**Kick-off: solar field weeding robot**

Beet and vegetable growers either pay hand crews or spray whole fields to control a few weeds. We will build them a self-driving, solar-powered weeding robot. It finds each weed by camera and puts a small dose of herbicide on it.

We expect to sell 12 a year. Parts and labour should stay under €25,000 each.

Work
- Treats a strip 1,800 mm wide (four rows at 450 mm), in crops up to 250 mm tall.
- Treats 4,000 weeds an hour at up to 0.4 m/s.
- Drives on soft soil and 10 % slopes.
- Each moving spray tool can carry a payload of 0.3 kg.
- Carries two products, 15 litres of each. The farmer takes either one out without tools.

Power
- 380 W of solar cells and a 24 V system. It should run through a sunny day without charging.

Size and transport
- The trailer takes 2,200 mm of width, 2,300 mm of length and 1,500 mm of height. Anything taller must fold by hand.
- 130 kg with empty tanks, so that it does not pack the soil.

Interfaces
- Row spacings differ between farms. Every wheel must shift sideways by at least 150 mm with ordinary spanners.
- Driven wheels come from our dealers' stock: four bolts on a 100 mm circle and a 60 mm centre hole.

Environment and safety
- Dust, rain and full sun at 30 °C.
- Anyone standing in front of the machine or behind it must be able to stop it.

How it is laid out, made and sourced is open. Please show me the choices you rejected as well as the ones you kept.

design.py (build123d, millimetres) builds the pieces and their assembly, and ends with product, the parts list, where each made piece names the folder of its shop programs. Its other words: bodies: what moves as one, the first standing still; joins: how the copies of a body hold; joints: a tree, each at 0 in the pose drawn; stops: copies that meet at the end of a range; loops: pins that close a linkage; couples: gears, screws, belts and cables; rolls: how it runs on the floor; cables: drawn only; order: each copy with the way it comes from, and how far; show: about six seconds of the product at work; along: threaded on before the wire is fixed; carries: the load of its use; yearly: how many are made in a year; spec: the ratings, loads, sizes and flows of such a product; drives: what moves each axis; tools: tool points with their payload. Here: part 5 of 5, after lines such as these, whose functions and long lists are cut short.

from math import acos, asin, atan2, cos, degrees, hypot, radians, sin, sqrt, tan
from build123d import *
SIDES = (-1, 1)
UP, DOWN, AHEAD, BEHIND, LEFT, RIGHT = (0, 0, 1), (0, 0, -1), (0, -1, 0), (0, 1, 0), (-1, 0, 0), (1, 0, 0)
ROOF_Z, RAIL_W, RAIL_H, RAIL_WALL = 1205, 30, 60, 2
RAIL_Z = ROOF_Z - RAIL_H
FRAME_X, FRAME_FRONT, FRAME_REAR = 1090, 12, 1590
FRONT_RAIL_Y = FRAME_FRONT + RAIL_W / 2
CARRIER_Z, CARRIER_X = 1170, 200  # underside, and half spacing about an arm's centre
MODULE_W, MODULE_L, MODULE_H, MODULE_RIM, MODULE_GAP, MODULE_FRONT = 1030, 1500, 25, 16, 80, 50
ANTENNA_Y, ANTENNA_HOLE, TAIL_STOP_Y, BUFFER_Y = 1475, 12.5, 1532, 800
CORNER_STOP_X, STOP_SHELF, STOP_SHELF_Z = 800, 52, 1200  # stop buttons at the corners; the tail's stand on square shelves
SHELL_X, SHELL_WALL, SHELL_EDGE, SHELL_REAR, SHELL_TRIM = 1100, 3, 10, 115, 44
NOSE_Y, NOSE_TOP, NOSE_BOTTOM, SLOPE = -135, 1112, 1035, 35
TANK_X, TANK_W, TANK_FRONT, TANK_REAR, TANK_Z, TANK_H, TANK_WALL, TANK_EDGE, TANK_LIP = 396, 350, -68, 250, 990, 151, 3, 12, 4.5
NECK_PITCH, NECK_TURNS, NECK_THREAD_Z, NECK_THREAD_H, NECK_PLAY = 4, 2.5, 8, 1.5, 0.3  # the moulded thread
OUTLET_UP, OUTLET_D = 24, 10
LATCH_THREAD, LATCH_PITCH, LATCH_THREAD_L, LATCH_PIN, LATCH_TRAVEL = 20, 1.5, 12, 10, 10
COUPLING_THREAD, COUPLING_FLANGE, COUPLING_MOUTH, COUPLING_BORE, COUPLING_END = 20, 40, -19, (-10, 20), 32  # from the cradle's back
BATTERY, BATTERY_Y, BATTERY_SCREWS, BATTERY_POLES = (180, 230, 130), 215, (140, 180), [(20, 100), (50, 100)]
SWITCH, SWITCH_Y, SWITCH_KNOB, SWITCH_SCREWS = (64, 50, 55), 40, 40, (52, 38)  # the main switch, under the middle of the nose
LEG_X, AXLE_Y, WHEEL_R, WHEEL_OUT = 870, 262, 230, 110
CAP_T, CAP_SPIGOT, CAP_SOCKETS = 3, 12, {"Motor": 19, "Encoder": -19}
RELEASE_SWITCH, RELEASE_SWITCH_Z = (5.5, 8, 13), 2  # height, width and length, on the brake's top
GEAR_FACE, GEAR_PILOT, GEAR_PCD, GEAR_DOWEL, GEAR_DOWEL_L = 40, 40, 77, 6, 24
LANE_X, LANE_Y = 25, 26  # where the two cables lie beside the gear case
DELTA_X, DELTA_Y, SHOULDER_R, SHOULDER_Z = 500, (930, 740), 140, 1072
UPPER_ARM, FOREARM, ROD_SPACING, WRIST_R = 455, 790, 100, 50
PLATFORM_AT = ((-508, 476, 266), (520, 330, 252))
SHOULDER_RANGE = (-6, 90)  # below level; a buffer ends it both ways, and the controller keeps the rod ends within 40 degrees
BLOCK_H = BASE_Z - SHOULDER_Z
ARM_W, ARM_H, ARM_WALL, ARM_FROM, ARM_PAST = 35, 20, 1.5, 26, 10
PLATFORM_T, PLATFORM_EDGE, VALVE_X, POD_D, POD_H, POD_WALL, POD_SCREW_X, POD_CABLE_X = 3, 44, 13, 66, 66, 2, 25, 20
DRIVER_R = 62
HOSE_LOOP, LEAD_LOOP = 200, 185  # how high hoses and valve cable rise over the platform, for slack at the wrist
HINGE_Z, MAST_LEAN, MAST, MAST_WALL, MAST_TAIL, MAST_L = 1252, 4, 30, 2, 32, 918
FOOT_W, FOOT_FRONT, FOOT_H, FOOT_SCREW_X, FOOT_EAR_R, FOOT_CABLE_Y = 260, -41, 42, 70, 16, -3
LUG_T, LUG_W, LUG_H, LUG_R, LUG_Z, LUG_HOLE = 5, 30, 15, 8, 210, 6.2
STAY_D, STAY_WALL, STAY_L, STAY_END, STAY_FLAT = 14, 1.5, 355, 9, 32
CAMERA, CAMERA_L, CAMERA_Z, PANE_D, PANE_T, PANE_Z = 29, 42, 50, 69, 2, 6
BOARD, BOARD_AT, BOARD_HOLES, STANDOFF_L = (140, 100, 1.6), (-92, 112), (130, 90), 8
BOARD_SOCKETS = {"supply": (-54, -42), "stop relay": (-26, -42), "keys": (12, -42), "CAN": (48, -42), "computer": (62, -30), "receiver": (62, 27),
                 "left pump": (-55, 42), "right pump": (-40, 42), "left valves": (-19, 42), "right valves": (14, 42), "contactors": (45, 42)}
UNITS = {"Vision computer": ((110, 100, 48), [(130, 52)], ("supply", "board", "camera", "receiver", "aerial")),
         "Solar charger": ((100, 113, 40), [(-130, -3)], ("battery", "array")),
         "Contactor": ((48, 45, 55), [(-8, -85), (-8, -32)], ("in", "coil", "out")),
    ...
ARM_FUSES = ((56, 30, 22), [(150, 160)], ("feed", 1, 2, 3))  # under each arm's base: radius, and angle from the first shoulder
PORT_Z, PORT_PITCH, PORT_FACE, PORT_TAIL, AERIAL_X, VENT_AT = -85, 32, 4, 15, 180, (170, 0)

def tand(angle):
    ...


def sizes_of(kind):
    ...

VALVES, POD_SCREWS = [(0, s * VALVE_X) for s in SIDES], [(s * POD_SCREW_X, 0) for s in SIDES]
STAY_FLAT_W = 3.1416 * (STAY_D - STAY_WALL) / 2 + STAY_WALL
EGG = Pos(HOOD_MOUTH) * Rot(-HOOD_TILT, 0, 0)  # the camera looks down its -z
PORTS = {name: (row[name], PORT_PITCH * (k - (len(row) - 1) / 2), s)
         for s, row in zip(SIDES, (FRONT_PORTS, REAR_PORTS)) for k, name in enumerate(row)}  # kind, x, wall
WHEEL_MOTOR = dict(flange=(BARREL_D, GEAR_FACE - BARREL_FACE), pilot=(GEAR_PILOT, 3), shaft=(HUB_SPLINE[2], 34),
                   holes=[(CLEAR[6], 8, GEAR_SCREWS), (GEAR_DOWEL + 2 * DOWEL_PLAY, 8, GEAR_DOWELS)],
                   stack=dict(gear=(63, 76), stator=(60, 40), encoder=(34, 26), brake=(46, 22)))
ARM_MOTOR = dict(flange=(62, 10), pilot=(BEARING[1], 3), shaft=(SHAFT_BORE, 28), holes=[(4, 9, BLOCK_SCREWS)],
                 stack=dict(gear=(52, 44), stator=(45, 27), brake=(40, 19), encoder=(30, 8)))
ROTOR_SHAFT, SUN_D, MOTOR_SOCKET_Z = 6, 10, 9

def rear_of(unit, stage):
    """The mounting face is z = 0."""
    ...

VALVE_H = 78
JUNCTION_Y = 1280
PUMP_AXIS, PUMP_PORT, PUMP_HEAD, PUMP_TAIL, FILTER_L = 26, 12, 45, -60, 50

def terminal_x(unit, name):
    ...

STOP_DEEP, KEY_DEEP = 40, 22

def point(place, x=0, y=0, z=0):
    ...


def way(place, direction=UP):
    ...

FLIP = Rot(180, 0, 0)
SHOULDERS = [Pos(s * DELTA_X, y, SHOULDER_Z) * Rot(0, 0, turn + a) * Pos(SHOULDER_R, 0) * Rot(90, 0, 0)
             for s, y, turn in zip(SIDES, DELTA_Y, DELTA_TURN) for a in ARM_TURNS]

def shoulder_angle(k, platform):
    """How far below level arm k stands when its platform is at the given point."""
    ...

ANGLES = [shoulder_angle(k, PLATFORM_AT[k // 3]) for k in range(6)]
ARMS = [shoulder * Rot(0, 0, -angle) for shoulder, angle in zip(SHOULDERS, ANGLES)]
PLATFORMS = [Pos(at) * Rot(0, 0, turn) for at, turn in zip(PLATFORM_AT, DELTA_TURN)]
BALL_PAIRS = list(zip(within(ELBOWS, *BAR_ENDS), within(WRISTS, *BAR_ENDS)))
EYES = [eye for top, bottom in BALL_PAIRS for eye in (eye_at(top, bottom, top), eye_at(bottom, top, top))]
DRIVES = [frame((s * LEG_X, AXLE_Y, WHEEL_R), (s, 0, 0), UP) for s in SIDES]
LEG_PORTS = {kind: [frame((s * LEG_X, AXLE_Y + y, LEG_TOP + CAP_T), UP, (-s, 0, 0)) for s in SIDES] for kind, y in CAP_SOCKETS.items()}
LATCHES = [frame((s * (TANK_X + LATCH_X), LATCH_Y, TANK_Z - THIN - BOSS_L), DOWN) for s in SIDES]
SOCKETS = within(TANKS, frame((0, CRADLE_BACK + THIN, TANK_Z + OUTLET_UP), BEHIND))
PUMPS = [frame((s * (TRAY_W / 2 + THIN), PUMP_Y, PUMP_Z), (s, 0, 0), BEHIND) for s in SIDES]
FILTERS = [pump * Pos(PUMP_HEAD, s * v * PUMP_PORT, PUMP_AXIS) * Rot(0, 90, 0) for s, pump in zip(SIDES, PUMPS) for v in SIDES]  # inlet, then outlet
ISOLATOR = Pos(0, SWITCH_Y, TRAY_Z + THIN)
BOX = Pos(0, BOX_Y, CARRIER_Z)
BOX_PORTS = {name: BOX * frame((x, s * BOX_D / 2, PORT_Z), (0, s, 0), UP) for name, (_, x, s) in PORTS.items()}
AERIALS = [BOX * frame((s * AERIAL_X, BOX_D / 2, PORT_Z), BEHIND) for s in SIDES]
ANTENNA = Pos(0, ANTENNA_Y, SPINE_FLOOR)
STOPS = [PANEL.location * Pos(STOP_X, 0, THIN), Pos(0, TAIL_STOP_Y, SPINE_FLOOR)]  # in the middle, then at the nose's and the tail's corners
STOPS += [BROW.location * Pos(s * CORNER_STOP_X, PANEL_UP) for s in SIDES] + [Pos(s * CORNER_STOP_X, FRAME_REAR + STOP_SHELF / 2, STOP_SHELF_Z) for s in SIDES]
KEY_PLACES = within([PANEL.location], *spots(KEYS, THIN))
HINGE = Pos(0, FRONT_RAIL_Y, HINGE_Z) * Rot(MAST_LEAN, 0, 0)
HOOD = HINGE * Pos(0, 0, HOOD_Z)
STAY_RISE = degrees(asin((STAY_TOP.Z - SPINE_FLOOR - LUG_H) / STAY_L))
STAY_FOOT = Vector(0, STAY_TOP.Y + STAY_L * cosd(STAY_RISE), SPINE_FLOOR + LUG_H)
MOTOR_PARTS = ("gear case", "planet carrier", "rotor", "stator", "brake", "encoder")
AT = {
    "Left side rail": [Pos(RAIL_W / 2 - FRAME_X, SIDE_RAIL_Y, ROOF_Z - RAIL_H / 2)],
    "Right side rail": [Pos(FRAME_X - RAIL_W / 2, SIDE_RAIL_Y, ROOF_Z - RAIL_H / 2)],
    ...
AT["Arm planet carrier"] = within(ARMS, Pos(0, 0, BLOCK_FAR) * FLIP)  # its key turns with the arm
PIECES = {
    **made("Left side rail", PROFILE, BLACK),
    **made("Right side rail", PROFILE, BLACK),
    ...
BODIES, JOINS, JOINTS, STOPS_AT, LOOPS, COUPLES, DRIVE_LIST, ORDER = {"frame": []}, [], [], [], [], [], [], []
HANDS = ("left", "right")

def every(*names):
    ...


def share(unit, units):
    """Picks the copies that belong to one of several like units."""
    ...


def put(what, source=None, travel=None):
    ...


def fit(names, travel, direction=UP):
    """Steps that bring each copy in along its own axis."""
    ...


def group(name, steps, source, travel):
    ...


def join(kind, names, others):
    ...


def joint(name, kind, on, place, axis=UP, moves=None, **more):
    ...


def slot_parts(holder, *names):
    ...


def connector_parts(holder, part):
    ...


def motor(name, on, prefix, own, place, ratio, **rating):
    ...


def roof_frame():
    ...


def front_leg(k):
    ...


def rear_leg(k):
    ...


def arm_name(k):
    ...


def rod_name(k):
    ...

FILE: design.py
def shoulder(k):
    own, arm, motor_side, arm_side = share(k, 6), arm_name(k), way(ARMS[k]), way(ARMS[k], DOWN)
    bar, inner, outer = f"Cross bar-{k + 1}", own("Shoulder bearing inner"), own("Shoulder bearing outer")
    BODIES[arm] = [bar, *inner, *own("Ball stud")[::2], *own("Upper arm", "Arm hub", "Hub pin", "Hub screw", "Shoulder shaft", "Shaft circlip", "Shaft collar", "Collar screw", "Arm planet carrier")]
    travel = [round(end - ANGLES[k], 1) for end in SHOULDER_RANGE]
    joint(arm, "hinge", "frame", SHOULDERS[k] * FLIP, range=travel)
    STOPS_AT.extend({"joint": arm, "at": end, "between": own("Arm hub", "Bumper")} for end in travel)
    motor(arm, "frame", "Arm", own, SHOULDERS[k] * FLIP, 36, rated=6, peak=15, speed=600)  # the motor's 0.2 N m x 36 x 0.85
    join("press", outer + own("Shoulder seal", "Block dowel", "Block plug", "Bumper pin"), own("Shoulder block"))
    join("press", own("Bumper"), own("Bumper pin"))
    join("weld", [bar], own("Upper arm"))
    join("glue", own("Upper arm"), own("Arm hub"))
    join("clamp", own("Arm hub", "Shaft collar"), own("Shoulder shaft"))
    join("press", own("Hub pin"), own("Shoulder shaft"))
    return group(arm, [
        put(own("Shoulder block")), put(own("Block dowel"), UP, 20), put([inner[0], outer[0]], motor_side, 50), put([inner[1], outer[1]], motor_side, 40),
        put(own("Block circlip"), motor_side, 30), put(own("Shoulder seal"), arm_side, 20), put(own("Shoulder shaft"), arm_side, 70), put(own("Shaft circlip"), motor_side, 30),
        *group(f"{arm} collar", [put(own("Shaft collar")), *fit(own("Collar screw"), 30)], motor_side, 30),
        put(own(*[f"Arm {part}" for part in MOTOR_PARTS]), motor_side, 40), put(own("Arm motor screw"), arm_side, 70),
        *fit(own("Block plug"), 10), put(own("Bumper pin"), arm_side, 20), put(own("Bumper"), arm_side, 40),
        *group(f"{arm} arm", [put(own("Upper arm")), put(bar, motor_side, 70), put(own("Arm hub"), way(ARMS[k], LEFT), 50)], arm_side, 40),
        put(own("Hub pin", "Hub screw"), way(ARMS[k], BEHIND), 40)], DOWN, 150)


def delta(k):
    own, platform = share(k, 2), f"{HANDS[k]} platform"
    shoulders = [step for n in range(3 * k, 3 * k + 3) for step in shoulder(n) + [put(share(n, 6)("Block screw"), UP, 20)]]
    ORDER.extend(group(f"{HANDS[k]} arm base", [put(own("Arm base")), put(own("Grommet"), UP, 10), put(own("Arm driver", "Arm fuse block"), DOWN, 20), put(own("Driver screw"), DOWN, 30), *shoulders], DOWN, 40))
    ORDER.extend([put(own("Base screw"), DOWN, 25), put(own("Arm cover"), DOWN, 170), put(own("Cover screw"), DOWN, 15)])
    bars = share(2 + k, 4)("Cross bar")
    BODIES[platform] = bars + own("Ball stud")[1::2] + own("Platform", "Dosing valve", "Nozzle", "Spray head", "Head insert", "Head screw")
    join("weld", bars, own("Platform"))
    join("press", own("Head insert"), own("Spray head"))  # knurled and melted in
    for n in range(6 * k, 6 * k + 6):
        part, (top, bottom), along = share(n, 12), BALL_PAIRS[n], way(EYES[2 * n])
        ends = list(map(list, zip(part("Rod eye"), part("Ball stud"))))
        BODIES[rod_name(n)] = part("Forearm rod", "Rod insert", "Rod eye")
        joint(rod_name(n), "ball", arm_name(n // 2), EYES[2 * n])
        join("glue", part("Rod insert"), part("Forearm rod"))
        ORDER.extend(group(rod_name(n), [put(part("Forearm rod")), *fit(part("Rod insert"), 30, DOWN), put(ends[0], way(EYES[2 * n], DOWN), 20), put(ends[1], along, 20)], way(top), 15))
        if n % 6:
            LOOPS.append({"between": [rod_name(n), platform], "type": "ball", "at": point(bottom), "axis": along})
        else:
            joint(platform, "ball", rod_name(n), EYES[2 * n + 1])
            ORDER.extend(group(platform, [
                put(own("Platform")), put(bars, UP, 20), put(own("Dosing valve"), UP, 20), put(own("Nozzle"), DOWN, 20),
                *group(f"{HANDS[k]} head", [put(own("Spray head")), put(own("Head insert"), DOWN, 10)], UP, 90), put(own("Head screw"), DOWN, 15)], way(top, DOWN), 15))
    for ties, body, member in ((own("Arm tie"), arm_name(3 * k), "Upper arm"), (own("Rod tie"), rod_name(6 * k), "Forearm rod")):
        BODIES[body] += ties
        join("tie", ties, own(member)[:1])
        ORDER.append({"put": ties, "in_place": "tied"})


def electronics():
    clinched = every("Unit stud", "Board stud")
    sockets, nuts, plugs = [connector_parts("box", part) for part in ("socket", "nut", "plug")]
    join("weld", every("Box rim"), every("Electronics box"))
    join("press", clinched, every("Electronics box"))  # clinched: the sheet flows into a groove
    join("press", every("Lid nut"), every("Box rim"))
    ORDER.extend(group("box", [
        put(every("Electronics box")), put(every("Box rim"), DOWN, 10), put(clinched + every("Lid nut"), UP, 20),
        put(every("Board spacer"), DOWN, 130), put(every(*UNITS, "Control board"), DOWN, 130),
        put(every("Unit nut", "Board nut"), DOWN, 130), *fit(sockets + every("Radio antenna"), 20), *fit(nuts + every("Antenna nut")[1:], 20)], DOWN, 40))
    ORDER.extend([put(every("Box washer"), DOWN, 140), put(every("Box screw"), DOWN, 140), *fit(plugs, 15)])
    BODIES["main switch"] = every("Isolator knob")
    joint("main switch", "hinge", "frame", ISOLATOR, range=[0, 90], holds_by=every("Isolator", "Isolator knob"))
    join("press", every("Pump nut"), every("Battery tray"))  # clinched
    ORDER.extend(group("tray", [
        put(every("Battery tray")), *fit(every("Pump nut"), 10), put(every("Isolator", "Isolator knob"), UP, 60), put(every("Battery"), UP, 150),
        put(every("Isolator screw", "Battery screw"), DOWN, 20), *fit(every("Pump"), 40), *fit(every("Pump screw"), 60), *fit(every("Filter"), 20)], DOWN, 40))
    ORDER.append(put(slot_parts("tray", "Slot nut"), DOWN, 25))


def stop_button(k):
    own, name = share(k, 2), ("nose stop", "tail stop")[k]
    BODIES[name] = own("Stop button head")
    joint(name, "slide", "frame", STOPS[k], DOWN, range=[0, 4], holds_by=own("Stop button", "Stop button head"))
    return fit(own("Stop button", "Stop button head"), 50) + fit([f"Switch nut-{k + 1}"], 45)


def corner_stop(k):
    return fit([f"Corner stop-{k + 1}"], 50) + fit([f"Switch nut-{k + 3}"], 45)


def nose():
    for k, hand in enumerate(HANDS):
        own, cradle = share(k, 2), [f"{hand.title()} cradle-1"]
        join("weld", own("Latch boss"), cradle)
        join("press", own("Cradle nut"), cradle)  # clinched
        ORDER.extend(group(f"{hand} cradle", [put(cradle), *fit(own("Latch boss"), 10, DOWN), *fit(own("Cradle nut", "Tank buffer"), 25),
                                              *fit(own("Socket grommet"), 15, DOWN), *fit(own("Tank socket"), 45, DOWN), *fit(own("Socket washer"), 35), *fit(own("Socket nut", "Tank buffer nut"), 35),
                                              put(own("Latch body", "Latch plunger"), way(LATCHES[k]), 40)], DOWN, 40))
        ORDER.append(put(slot_parts(f"{hand} cradle", "Slot nut"), DOWN, 25))
    ORDER.extend(group("nose", [put(every("Nose shell")), *fit(every("Control plate"), 10), *stop_button(0), *corner_stop(0), *corner_stop(1), *fit(every("Push button"), 30), *fit(every("Button nut"), 25)], AHEAD, 280))
    ORDER.extend(fit(every("Shell spacer"), 25) + fit(every("Shell washer"), 25) + fit(every("Nose screw", "Shell screw"), 25))
    for k, hand in enumerate(HANDS):
        own, tank, latch, cap = share(k, 2), f"{hand} tank", f"{hand} latch", f"{hand} cap"
        BODIES.update({tank: own("Tank", "Tank grip", "Tank nipple"), latch: own("Latch plunger"), cap: own("Tank cap")})
        joint(latch, "slide", "frame", LATCHES[k], range=[0, LATCH_TRAVEL], holds_by=own("Latch body", "Latch plunger"))
        joint(tank, "slide", "frame", SOCKETS[k], DOWN, range=[0, TANK_REAR - NOSE_Y], comes_out=True, after={latch: LATCH_TRAVEL}, holds_by=own("Latch plunger", "Tank"))
        joint(cap, "screw", tank, AT["Tank cap"][k], pitch=NECK_PITCH, range=[0, 1620], comes_out=True)
        STOPS_AT.append({"joint": tank, "at": 0, "between": own("Tank", "Tank buffer")[:2]})
        join("weld", own("Tank grip", "Tank nipple"), own("Tank"))  # hot-plate and spin welds
        ORDER.extend(group(tank, [put(own("Tank")), put(own("Tank grip"), AHEAD, 20), put(own("Tank nipple"), BEHIND, 10),
                                  {**fit(own("Tank cap"), 20)[0], "lead": NECK_PITCH, "at": point(AT["Tank cap"][k])}], AHEAD, 420))
        ORDER[-1]["aside"] = {own("Latch plunger")[0]: [0, 0, -LATCH_TRAVEL]}


def roof_and_mast():
    hoods, lugs = every("Left hood", "Right hood"), every("Stay lug")
    BODIES.update({"mast": [lugs[0], *hoods, *every("Mast", "Mast trunnion", "Mast brace", "Pivot screw", "Hood insert", "Hood pad", "Hood screw", "Camera mount", "Camera", "Camera screw", "Camera window")],
                   "stay": every("Mast stay", "Stay grip"), "stay pin": every("Stay pin"), "stow pin": every("Stow pin")})
    stay_swing = round(180 - STAY_RISE + degrees((LUG_H - STAY_FLAT_W / 2) / (STAY_L + STAY_END)), 1)
    joint("stay pin", "slide", "frame", AT["Stay pin"][0], range=[0, 40], loose=True)  # its balls lock it until its button is pressed
    joint("stow pin", "slide", "frame", AT["Stow pin"][0], range=[0, 70], loose=True)
    joint("stay", "hinge", "frame", Pos(STAY_FOOT), LEFT, range=[0, stay_swing], holds_by=["Stay pin-1", "Mast stay-1"])
    joint("mast", "hinge", "frame", HINGE, LEFT, range=[0, 90 + MAST_LEAN], after={"stay": stay_swing}, holds_by=["Stay pin-1", lugs[0]])
    STOPS_AT.extend([{"joint": "mast", "at": 0, "between": ["Mast-1", "Mast foot-1"]}, {"joint": "mast", "at": 90 + MAST_LEAN, "between": ["Mast-1", "Mast buffer-1"]}])
    join("weld", lugs[1:], every("Spine"))
    join("glue", every("Stay grip"), every("Mast stay"))
    join("weld", [lugs[0], *every("Mast trunnion", "Mast brace", "Camera mount")], every("Mast"))
    join("weld", every("Mast trunnion"), every("Mast brace"))
    join("press", every("Cable bush"), every("Front rail"))
    join("press", every("Pivot bush"), every("Mast foot"))
    join("press", every("Hood insert"), hoods[:1])  # knurled and melted in
    join("glue", every("Hood pad"), hoods[1:])
    ORDER.extend([
        *[put(share(k, 2)("Solar module", "Solar laminate"), UP, 40) for k in range(2)], put(every("Module clamp"), UP, 40), put(every("Clamp screw"), UP, 50),
        *group("spine", [put(every("Spine")), put(lugs[1], UP, 40), put(every("Mast buffer", "GNSS antenna"), UP, 50),
                         put(["Buffer nut-1", "Antenna nut-1"], DOWN, 25), *stop_button(1)], UP, 100),
        *corner_stop(2), *corner_stop(3),
        put(every("Spine screw", "Brim screw"), UP, 50), *group("mast foot", [put(every("Mast foot")), *fit(every("Pivot bush"), 10, DOWN)], UP, 40), put(every("Foot screw", "Cable bush"), UP, 70),
        *group("mast", [put(every("Mast")), *fit(every("Mast trunnion"), 10), *fit(every("Mast brace"), 10), put(lugs[0], BEHIND, 10),
                        *fit(every("Camera mount", "Camera"), 20, AHEAD), *fit(every("Camera screw"), 20),
                        *group("left hood", [put(hoods[0]), put(every("Hood insert", "Camera window"), RIGHT, 50)], LEFT, 40),
                        *group("right hood", [put(hoods[1]), put(every("Hood pad"), LEFT, 30)], RIGHT, 50), put(every("Hood screw"), RIGHT, 60)], way(HINGE), 60),
        *fit(every("Pivot screw"), 25), *group("stay", [put("Mast stay-1"), *fit(every("Stay grip"), 280)], RIGHT, 15),
        put("Stay bolt-1", RIGHT, 18), put("Stay nut-1", LEFT, 12), put("Stay pin-1", RIGHT, 25), put("Stow pin-1", RIGHT, 70)])


def close_box():
    """Last of all, when every cable is plugged in."""
    ORDER.extend(group("lid", [put(every("Box lid")), *fit(every("Vent", "Vent nut"), 15), put(every("Lid gasket"), UP, 10), put(every("Lid spacer"), UP, 10)], DOWN, 20))
    ORDER.append(put(every("Lid screw"), DOWN, 20))


roof_frame()
electronics()
for unit_number in range(2):
    delta(unit_number)
for unit_number in range(2):
    front_leg(unit_number)
    rear_leg(unit_number)
nose()
roof_and_mast()
close_box()


# Cables and hoses

CABLES = []
LOFT_Z, DUCT_Z = ROOF_Z + 5, RAIL_Z - 10  # long runs lie on the rails, under the modules, or pass beneath the rails
BLACK_LEAD, RED_LEAD, GREY_LEAD, HOSES = "black rubber", "#b3261e rubber", "#6d7076 rubber", ("#9c3f63 plastic", "#e6e6ea plastic")


def cable(diameter, finish, *route):
    """A run through corners, each rounded to three diameters or more. A name in the route is the body that carries the points after it."""
    stations, body = [], "frame"
    for item in route:
        if isinstance(item, str):
            body = item
        else:
            stations.append((body, Vector(item)))
    legs = [b[1] - a[1] for a, b in zip(stations, stations[1:])]
    turns = [0] + [tand(a.get_angle(b) / 2) for a, b in zip(legs, legs[1:])] + [0]
    fits = [0.98 * leg.length / max(a + b, 0.001) for leg, a, b in zip(legs, turns, turns[1:])]
    through = [(*stations[0], legs[0])]
    for k, (body, corner) in enumerate(stations[1:-1]):
        cut = turns[k + 1] * min(fits[k], fits[k + 1], (3.05 if body == "frame" or "leg" in body else 8) * diameter)
        through += [(body, corner + leg.normalized() * (s * cut), leg) for s, leg in zip(SIDES, legs[k:k + 2])] if cut > 1 else [(body, corner, legs[k])]
    through.append((*stations[-1], legs[-1]))
    CABLES.append({"d": diameter, "finish": finish, "through": [[body, list(at), list(heading.normalized())] for body, at, heading in through]})


def terminal(name, way_out=None, copy=0):
    """A socket or stud under a unit or under the board."""
    if name in BOARD_SOCKETS:
        return point(BOX, BOARD_AT[0] + BOARD_SOCKETS[name][0], BOARD_AT[1] - BOARD_SOCKETS[name][1], -STANDOFF_L - BOARD[2])
    return point(AT[name][copy], terminal_x(UNITS[name], way_out), 0, -UNITS[name][0][2])


def link(diameter, finish, start, end, depth):
    """From one terminal to another, so far below the carriers."""
    cable(diameter, finish, start, (*start[:2], CARRIER_Z - depth), (*end[:2], CARRIER_Z - depth), end)


def plug_end(place, kind, beyond=0):
    return point(place, sizes_of(kind)["arm"] + beyond, 0, sizes_of(kind)["turn"])


def through_port(diameter, finish, start, port, level, *route):
    """Two leads: one from a terminal to a socket in the box's wall, and one from that socket's plug up to a level and along the route."""
    place, end = BOX_PORTS[port], plug_end(BOX_PORTS[port], PORTS[port][0])
    cable(diameter, finish, start, (*start[:2], CARRIER_Z + PORT_Z), point(place, z=-PORT_TAIL - 3.2 * diameter), point(place, z=-PORT_TAIL))
    cable(diameter, finish, end, (*end[:2], level), *route)


def box_wiring():
    link(6, RED_LEAD, terminal("Solar charger", "battery"), terminal("Fuse block", 1), 64)
    link(8, RED_LEAD, terminal("Fuse block", 5), terminal("Contactor", "in"), 98)
    link(8, RED_LEAD, terminal("Contactor", "out"), terminal("Contactor", "in", 1), 98)
    link(8, RED_LEAD, terminal("Contactor", "out", 1), terminal("Fuse block", "plus", 1), 98)
    link(8, BLACK_LEAD, terminal("Fuse block", "minus out"), terminal("Fuse block", "minus", 1), 110)
    link(4, RED_LEAD, terminal("Fuse block", 2), terminal("supply"), 62)
    link(4, RED_LEAD, terminal("Fuse block", 3), terminal("Vision computer", "supply"), 68)
    link(3, RED_LEAD, terminal("Fuse block", 4), terminal("Safety relay", "precharge in"), 62)
    link(3, RED_LEAD, terminal("Safety relay", "precharge out"), terminal("Precharge resistor", "in"), 64)
    link(3, RED_LEAD, terminal("Precharge resistor", "out"), terminal("Fuse block", 1, 1), 50)
    link(4, GREY_LEAD, terminal("stop relay"), terminal("Safety relay", "board"), 46)
    link(4, GREY_LEAD, terminal("contactors"), terminal("Safety relay", "coils"), 52)
    link(4, GREY_LEAD, terminal("computer"), terminal("Vision computer", "board"), 66)
    link(4, GREY_LEAD, terminal("receiver"), terminal("RTK receiver", "supply"), 58)
    link(4, GREY_LEAD, terminal("RTK receiver", "computer"), terminal("Vision computer", "receiver"), 66)
    for k, (radio, aerial) in enumerate(zip(("Vision computer", "RTK receiver"), AERIALS)):
        link(6, RED_LEAD, terminal("Fuse block", 2 + 2 * k, 1), terminal("Servo driver", "supply", k), 56)
        link(4, GREY_LEAD, terminal("CAN"), terminal("Servo driver", "CAN in", k), 58 + 14 * k)
        link(4, GREY_LEAD, terminal("Safety relay", f"contactor {k + 1}"), terminal("Contactor", "coil", k), 77 - 6 * k)
        socket = terminal(radio, "aerial")
        cable(3, BLACK_LEAD, point(aerial, z=-10), point(aerial, z=-24), (*socket[:2], CARRIER_Z - 116), socket)


def wheel_wiring(k):
    s, leg = SIDES[k], f"{HANDS[k]} front leg"
    for name, kind, diameter, finish, shift in (("motor", "Motor", 8, BLACK_LEAD, 0), ("encoder", "Encoder", 6, GREY_LEAD, 12)):
        port, lane = LEG_PORTS[kind][k], LANE_Y * (1 if CAP_SOCKETS[kind] > 0 else -1)
        through_port(diameter, finish, terminal("Servo driver", name, k), f"{HANDS[k]} {name}", LOFT_Z, (s * (212 - shift), 162 - shift, LOFT_Z), (s * (640 + shift), 162 - shift, LOFT_Z),
                     leg, *[(s * x, port.position.Y, LOFT_Z) for x in (660 + shift, 750)], plug_end(port, kind, 30), plug_end(port, kind))
        socket = GEAR_FACE + rear_of(WHEEL_MOTOR, "encoder") + MOTOR_SOCKET_Z
        cable(diameter, finish, leg, point(port, z=-PORT_TAIL), point(port, z=-450),
              *[point(DRIVES[k], x, -s * lane, z) for x, z in ((WHEEL_R, 9), (LANE_X, 9), (LANE_X, socket), (0, socket))])
    # The release switch's four cores share the encoder's cable as far as the box's wall.
    switch, wall_socket, stack = AT["Release switch"][k], BOX_PORTS[f"{HANDS[k]} encoder"], WHEEL_MOTOR["stack"]
    lead, end, relay = (stack["brake"][0] + RELEASE_SWITCH[0]) / 2, RELEASE_SWITCH[2], terminal("Safety relay", f"{HANDS[k]} release")
    cable(2.5, GREY_LEAD, leg, *[point(switch, x, 0, end + z) for x, z in ((lead, 0), (lead, 16), (stack["encoder"][0] / 2, 16))])
    cable(3, GREY_LEAD, relay, (*relay[:2], CARRIER_Z + PORT_Z), point(wall_socket, -5, 0, -PORT_TAIL - 20), point(wall_socket, -5, 0, -PORT_TAIL))


def supply_wiring():
    """The main switch breaks the battery's plus lead and the modules' leads."""
    switch = [[point(ISOLATOR, s * 20, y, SWITCH[2]) for s in SIDES] for y in (12, -12)]
    poles = [[point(AT["Battery"][0], x, y - BATTERY_Y, z) for y in (switch[0][0][1], BATTERY_Y - BATTERY[1] / 2 - 8)] for x, z in BATTERY_POLES]
    high, over_battery = DUCT_Z + 17, RAIL_Z - 4
    cable(8, RED_LEAD, switch[0][1], *poles[0])
    for s, pole, finish, end in ((-1, "plus", RED_LEAD, [(*switch[0][0][:2], DUCT_Z), switch[0][0]]), (1, "minus", BLACK_LEAD, poles[1])):
        through_port(8, finish, terminal("Fuse block", pole), f"battery {pole}", high, (s * 150, 430, high), (s * 150, 370, DUCT_Z), (s * 150, end[0][1], DUCT_Z), *end)
    through_port(7, BLACK_LEAD, terminal("Solar charger", "array"), "array", high, (-9, 410, high), (-9, 360, over_battery), (-9, SWITCH_Y, over_battery), point(ISOLATOR, -9, 0, SWITCH[2]))
    for s, end in zip(SIDES, switch[1]):
        level = LOFT_Z + 6
        cable(6, BLACK_LEAD, (s * ((MODULE_W + MODULE_GAP) / 2 - 50), JUNCTION_Y, level), (s * 240, JUNCTION_Y, level), (s * 240, 640, level), (s * 225, 560, high),
              (s * 172, 430, high), (s * 172, 370, DUCT_Z), (s * 172, end[1], DUCT_Z), (*end[:2], DUCT_Z), end)


def front_wiring():
    duct = RAIL_Z - 4
    through_port(4.5, GREY_LEAD, terminal("Vision computer", "camera"), "camera", 1152, (0, 410, 1152), (0, 360, duct), (0, FRONT_RAIL_Y + FOOT_CABLE_Y, duct),
                 (0, FRONT_RAIL_Y + FOOT_CABLE_Y, ROOF_Z), "mast", point(HINGE, 0, -3), point(HOOD, 0, -5, 80),
                 *[point(HOOD * EGG, 0, y, CAMERA_Z + CAMERA_L + z) for y, z in ((30, 19), (0, 19), (0, 0))])
    for k, s in enumerate(SIDES):
        tail, pump = point(PUMPS[k], PUMP_TAIL, 0, PUMP_AXIS), f"{HANDS[k]} pump"
        through_port(5, BLACK_LEAD, terminal(pump), pump, 1185, (s * 72, 590, 1185), (s * 76, 545, LOFT_Z), (s * 140, 125, LOFT_Z), (s * 140, 125, 1120), (tail[0], 125, tail[2]), tail)
        control, deep, port, start = ((STOPS[0], STOP_DEEP, "nose stop", terminal("Safety relay", "nose stop")), (KEY_PLACES[-1], KEY_DEEP, "keys", terminal("keys")))[k]
        under = point(control, z=-64)
        through_port(5, GREY_LEAD, start, port, LOFT_Z, (s * 160, 240, LOFT_Z), (s * 160, 140, under[2]), (s * 160, *under[1:]), under, point(control, z=-deep))
        inlet, outlet, floor = FILTERS[2 * k], TANK_Z + OUTLET_UP, TANK_Z + TANK_WALL + 2
        cable(4, HOSES[1], f"{HANDS[k]} tank", *[(s * TANK_X, TANK_REAR - y, z) for y, z in ((0, outlet), (20, outlet), (60, floor))])  # the pick-up tube leaves 0.4 litres
        cable(6, HOSES[k], point(SOCKETS[k], z=COUPLING_END), point(SOCKETS[k], z=53), (s * 180, *point(SOCKETS[k], z=53)[1:]), point(inlet, z=FILTER_L + 25), point(inlet, z=FILTER_L))
    for a, b in ((4, 1), (1, 2), (2, 0), (4, 3)):
        cable(2, GREY_LEAD, *[point(KEY_PLACES[n], x, 0, -KEY_DEEP - z) for n, x, z in ((a, -3, 0), (a, -3, 8), (b, 3, 8), (b, 3, 0))])
    # From the middle stop button to the right corner's, and on to the left corner's, between the front rail and the first track rail
    for a, x0, b, x1, y in ((0, 6, 3, -4, 53), (3, 4, 2, 0, 66)):
        start, end = [[point(STOPS[n], x, 0, -z) for z in (STOP_DEEP, 64)] for n, x in ((a, x0), (b, x1))]
        cable(5, GREY_LEAD, *start, (start[0][0], y, RAIL_Z + 20), (end[0][0], y, RAIL_Z + 20), *end[::-1])


def rear_wiring():
    """The antenna's lead is 50 ohm coaxial cable (RG-58) on both sides of its TNC bulkhead."""
    for port, finish, start, end in (("tail stop", GREY_LEAD, terminal("Safety relay", "tail stop"), point(STOPS[1], z=-STOP_DEEP)),
                                     ("antenna", BLACK_LEAD, terminal("RTK receiver", "antenna"), point(ANTENNA, z=-12))):
        x = PORTS[port][1] / 2
        through_port(5, finish, start, port, 1195, (x, 1275, 1195), (x, 1335, DUCT_Z + 2), (*end[:2], DUCT_Z + 2), end)
    for s, corner in zip(SIDES, STOPS[4:]):  # from the middle stop button under the last rail, and along its rear face
        low, high, face = RAIL_Z - 15, RAIL_Z + 15, FRAME_REAR + 4
        cable(5, GREY_LEAD, point(STOPS[1], s * 6, 0, -STOP_DEEP), (s * 6, TAIL_STOP_Y, low), (s * 6, face, low), (s * 60, face, high),
              (s * (CORNER_STOP_X - 60), face, high), point(corner, z=-75), point(corner, z=-STOP_DEEP))

def delta_wiring(k):
    s, hand, unit = SIDES[k], HANDS[k], UNITS["Servo driver"]
    drivers = [SHOULDERS[n] * Pos(DRIVER_R - SHOULDER_R, BLOCK_H - unit[0][2]) for n in range(3 * k, 3 * k + 3)]
    centre, arm, rod_frame, head = SHOULDERS[3 * k] * Pos(-SHOULDER_R, -SHOULDER_Z), ARMS[3 * k], EYES[12 * k], PLATFORMS[k]
    feed, *fuses = [point(AT["Arm fuse block"][k], terminal_x(ARM_FUSES, name), 0, -ARM_FUSES[0][2]) for name in ARM_FUSES[2]]

    def socket(n, name, drop=0):
        return point(drivers[n % 3], 0, -drop, terminal_x(unit, name))

    through_port(10, BLACK_LEAD, terminal("Fuse block", 3 + 2 * k, 1), f"{hand} arm", ROOF_Z + 1, point(centre, -3.8, ROOF_Z + 1), point(centre, -3.8, 1100), (*feed[:2], 1100), feed)
    through_port(4, GREY_LEAD, terminal("Servo driver", "CAN out", k), f"{hand} CAN", 1185, (s * 100, 1050, 1185), (s * 200, 1050, LOFT_Z),
                 point(centre, -0.5, LOFT_Z, -6.5), point(centre, -0.5, 1128, -6.5), socket(1, "CAN in", 14), socket(1, "CAN in"))
    for n, driver in enumerate(drivers):
        plug = AT["Arm encoder"][3 * k + n] * Pos(ARM_MOTOR["stack"]["encoder"][0] / 2 + 4, 0, 3.5)
        link(6, RED_LEAD, fuses[n], socket(n, "supply"), 78 + 7 * n)
        for name, drop, side in (("motor", 25, 3), ("encoder", 31, -3)):
            cable(5, BLACK_LEAD, socket(n, name), socket(n, name, drop), point(driver, 18, -drop, 105), point(plug, 51 - drop, side), point(plug, 0, side))
        if n:
            link(4, GREY_LEAD, socket(n, "CAN out"), socket(n + 1, "CAN in"), 46)
    cable(3, BLACK_LEAD, f"{hand} platform", *(point(head, x, y, 30) for x, y in ((-10, -VALVE_X), (-20, -VALVE_X), (-20, VALVE_X), (-10, VALVE_X))))  # from valve to valve
    for n, side in enumerate((-4.2, 4.2, 0)):  # a hose from each pump, and the valves' cable
        level, over_arm = LOFT_Z + 2 + 4.5 * n, ARM_H / 2 + 2.5
        run = [point(centre, 3.5, level, side), point(centre, 3.5, SHOULDER_Z + 36, side), point(SHOULDERS[3 * k], 32, 36, side),
               arm_name(3 * k), point(arm, 85, over_arm, side), point(arm, UPPER_ARM - 40, over_arm, side), point(arm, UPPER_ARM + 50, 24, 24 + side),
               rod_name(6 * k), point(rod_frame, side - 12, 0, 120), point(rod_frame, side - 12, 0, FOREARM - 260), f"{hand} platform"]
        if n < 2:
            x, y, z = point(FILTERS[2 * n + 1], z=FILTER_L)
            x, lane, low = x + 2.5 * s, 490 + 24 * n + 10 * k, ROOF_Z - 12 + 5 * n
            cable(4, HOSES[n], (x, y, z), (x, 365, z), (x, 365, low), (x, lane, low), (s * 225, lane, low), (s * 275, lane, level), *run,
                  point(head, *VALVES[n], HOSE_LOOP), point(head, *VALVES[n], VALVE_H + PLATFORM_T / 2))
        else:
            through_port(4, BLACK_LEAD, terminal(f"{hand} valves"), f"{hand} valves", level, *run,
                         point(head, POD_CABLE_X, 0, LEAD_LOOP), point(head, POD_CABLE_X, 0, 42), point(head, 7, 7 - VALVE_X, 30))


box_wiring()
supply_wiring()
front_wiring()
rear_wiring()
for unit_number in range(2):
    wheel_wiring(unit_number)
    delta_wiring(unit_number)


def reach_to(left, right):
    return {arm_name(k): round(shoulder_angle(k, (left, right)[k // 3]) - ANGLES[k], 1) for k in range(6)}


WEEDS = [((-880, 900, 150), (200, 700, 150)), ((-500, 930, 420), (500, 740, 420)), ((-150, 1000, 150), (900, 820, 150)),
         ((-500, 1330, 300), (500, 1130, 300)), ((-620, 700, 120), (380, 900, 120)), PLATFORM_AT]
SHOW = [{"move": {**reach_to(*weeds), "roll": 400 * (k + 1)}, "seconds": 1} for k, weeds in enumerate(WEEDS)]

product = {
    "name": "Solar field weeding robot with two delta arms",
    "yearly": 12,
    "pieces": PIECES,
    "bodies": BODIES,
    "joins": JOINS,
    "joints": JOINTS,
    "stops": STOPS_AT,
    "loops": LOOPS,
    "couples": COUPLES,
    "drives": DRIVE_LIST,
    "tools": [{"on": f"Platform-{k + 1}", "at": point(PLATFORMS[k], 0, 0, -24), "payload_kg": 0.3} for k in range(2)],
    "rolls": {"along": AHEAD, "wheels": [[f"{hand} {wheel}", f"{tyre}-{k + 1}"] for wheel, tyre in (("wheel", "Drive tyre"), ("caster wheel", "Caster tyre")) for k, hand in enumerate(HANDS)]},
    # Rails: two modules in parallel, 36 V 5.3 A each -> isolator pole 1 -> charger -> first fuse block (20 A) <- isolator pole 2 <- battery 25.6 V 24 Ah (100 A fuse).
    #   With the isolator open neither source reaches the box.
    #   24 V logic, from that block: control board (5 A; it makes 5 V and 3.3 V and feeds the safety relay) and vision computer (3 A; 12 V to the camera). It stays on after a stop.
    #   24 V power, 16 mm2, through two contactors in series to the second fuse block: two wheel drivers (25 A each; a motor peaks at 20 A) and two arms
    # Each driver has one cable for its motor's phases (wheel 3 x 2.5 mm2, arm 3 x 0.75 mm2) and one for encoder and brake.
    # CAN runs from the left arm's drivers through the left wheel's driver, the board and the right wheel's driver to the right arm's, and is terminated at these ends.
    # Both contacts of all six stop buttons lie in the safety relay's two channels, the corner buttons in series with the middle one of their end. A stop cuts pumps and valves at once and has the drives ramp down;
    #   0.6 s later the relay drops both contactors and the precharge, and the brakes set. It resets only by the fifth key, and only if both mirror contacts are shut.
    #   The resistor then charges the drivers (2.6 A) for a second before the board pulls the contactors in.
    #   Both contacts of each wheel's release switch lie in series with them: with a brake released by hand the robot stops and cannot be reset.
    # With full tanks the casters lift at 0.33 g, or 0.24 g down a 10 % slope. The wheel drivers keep to 0.4 m/s and ramp at 0.15 g, and the brakes alone give 0.22 g.
    # The board switches two pumps (0.6 A) and four valves (0.13 A) and reads four keys; camera and RTK receiver go to the computer.
    #   Pumps and valves lie between a common high-side switch and a self-protected low-side switch each, behind a resettable fuse for each plug (1.1 A, 0.5 A).
    #   Every output is read back, and one that stays on opens the high-side switch. The key inputs are filtered and clamped, and bear 24 V for good.
    # The left stub antenna serves the computer's WLAN, and the right one the receiver's LTE modem, which fetches the RTK corrections.
    # Every electric unit and plug outside the box and the leg barrels is bought sealed to IP65 or better, and every lead unplugs at the box's wall, from a socket coded for its circuit.
    # The 16 mm2 leads are single cores; every other cable holds all cores of its circuit.
    # The plugs at the units themselves, and the ties along the frame, are left out
    "cables": CABLES,
    "order": ORDER,  # cables and hoses are laid before the cover that hides them goes on
    "show": SHOW,
    "carries": [{"on": [tank], "newtons": 150} for tank in every("Tank")],
    "spec": {"size": [2 * SHELL_X, None, None], "grams": 130000, "volts": 24, "watts": 380, "mates": [[hub, "PCD 100"] for hub in every("Wheel hub")]},
}
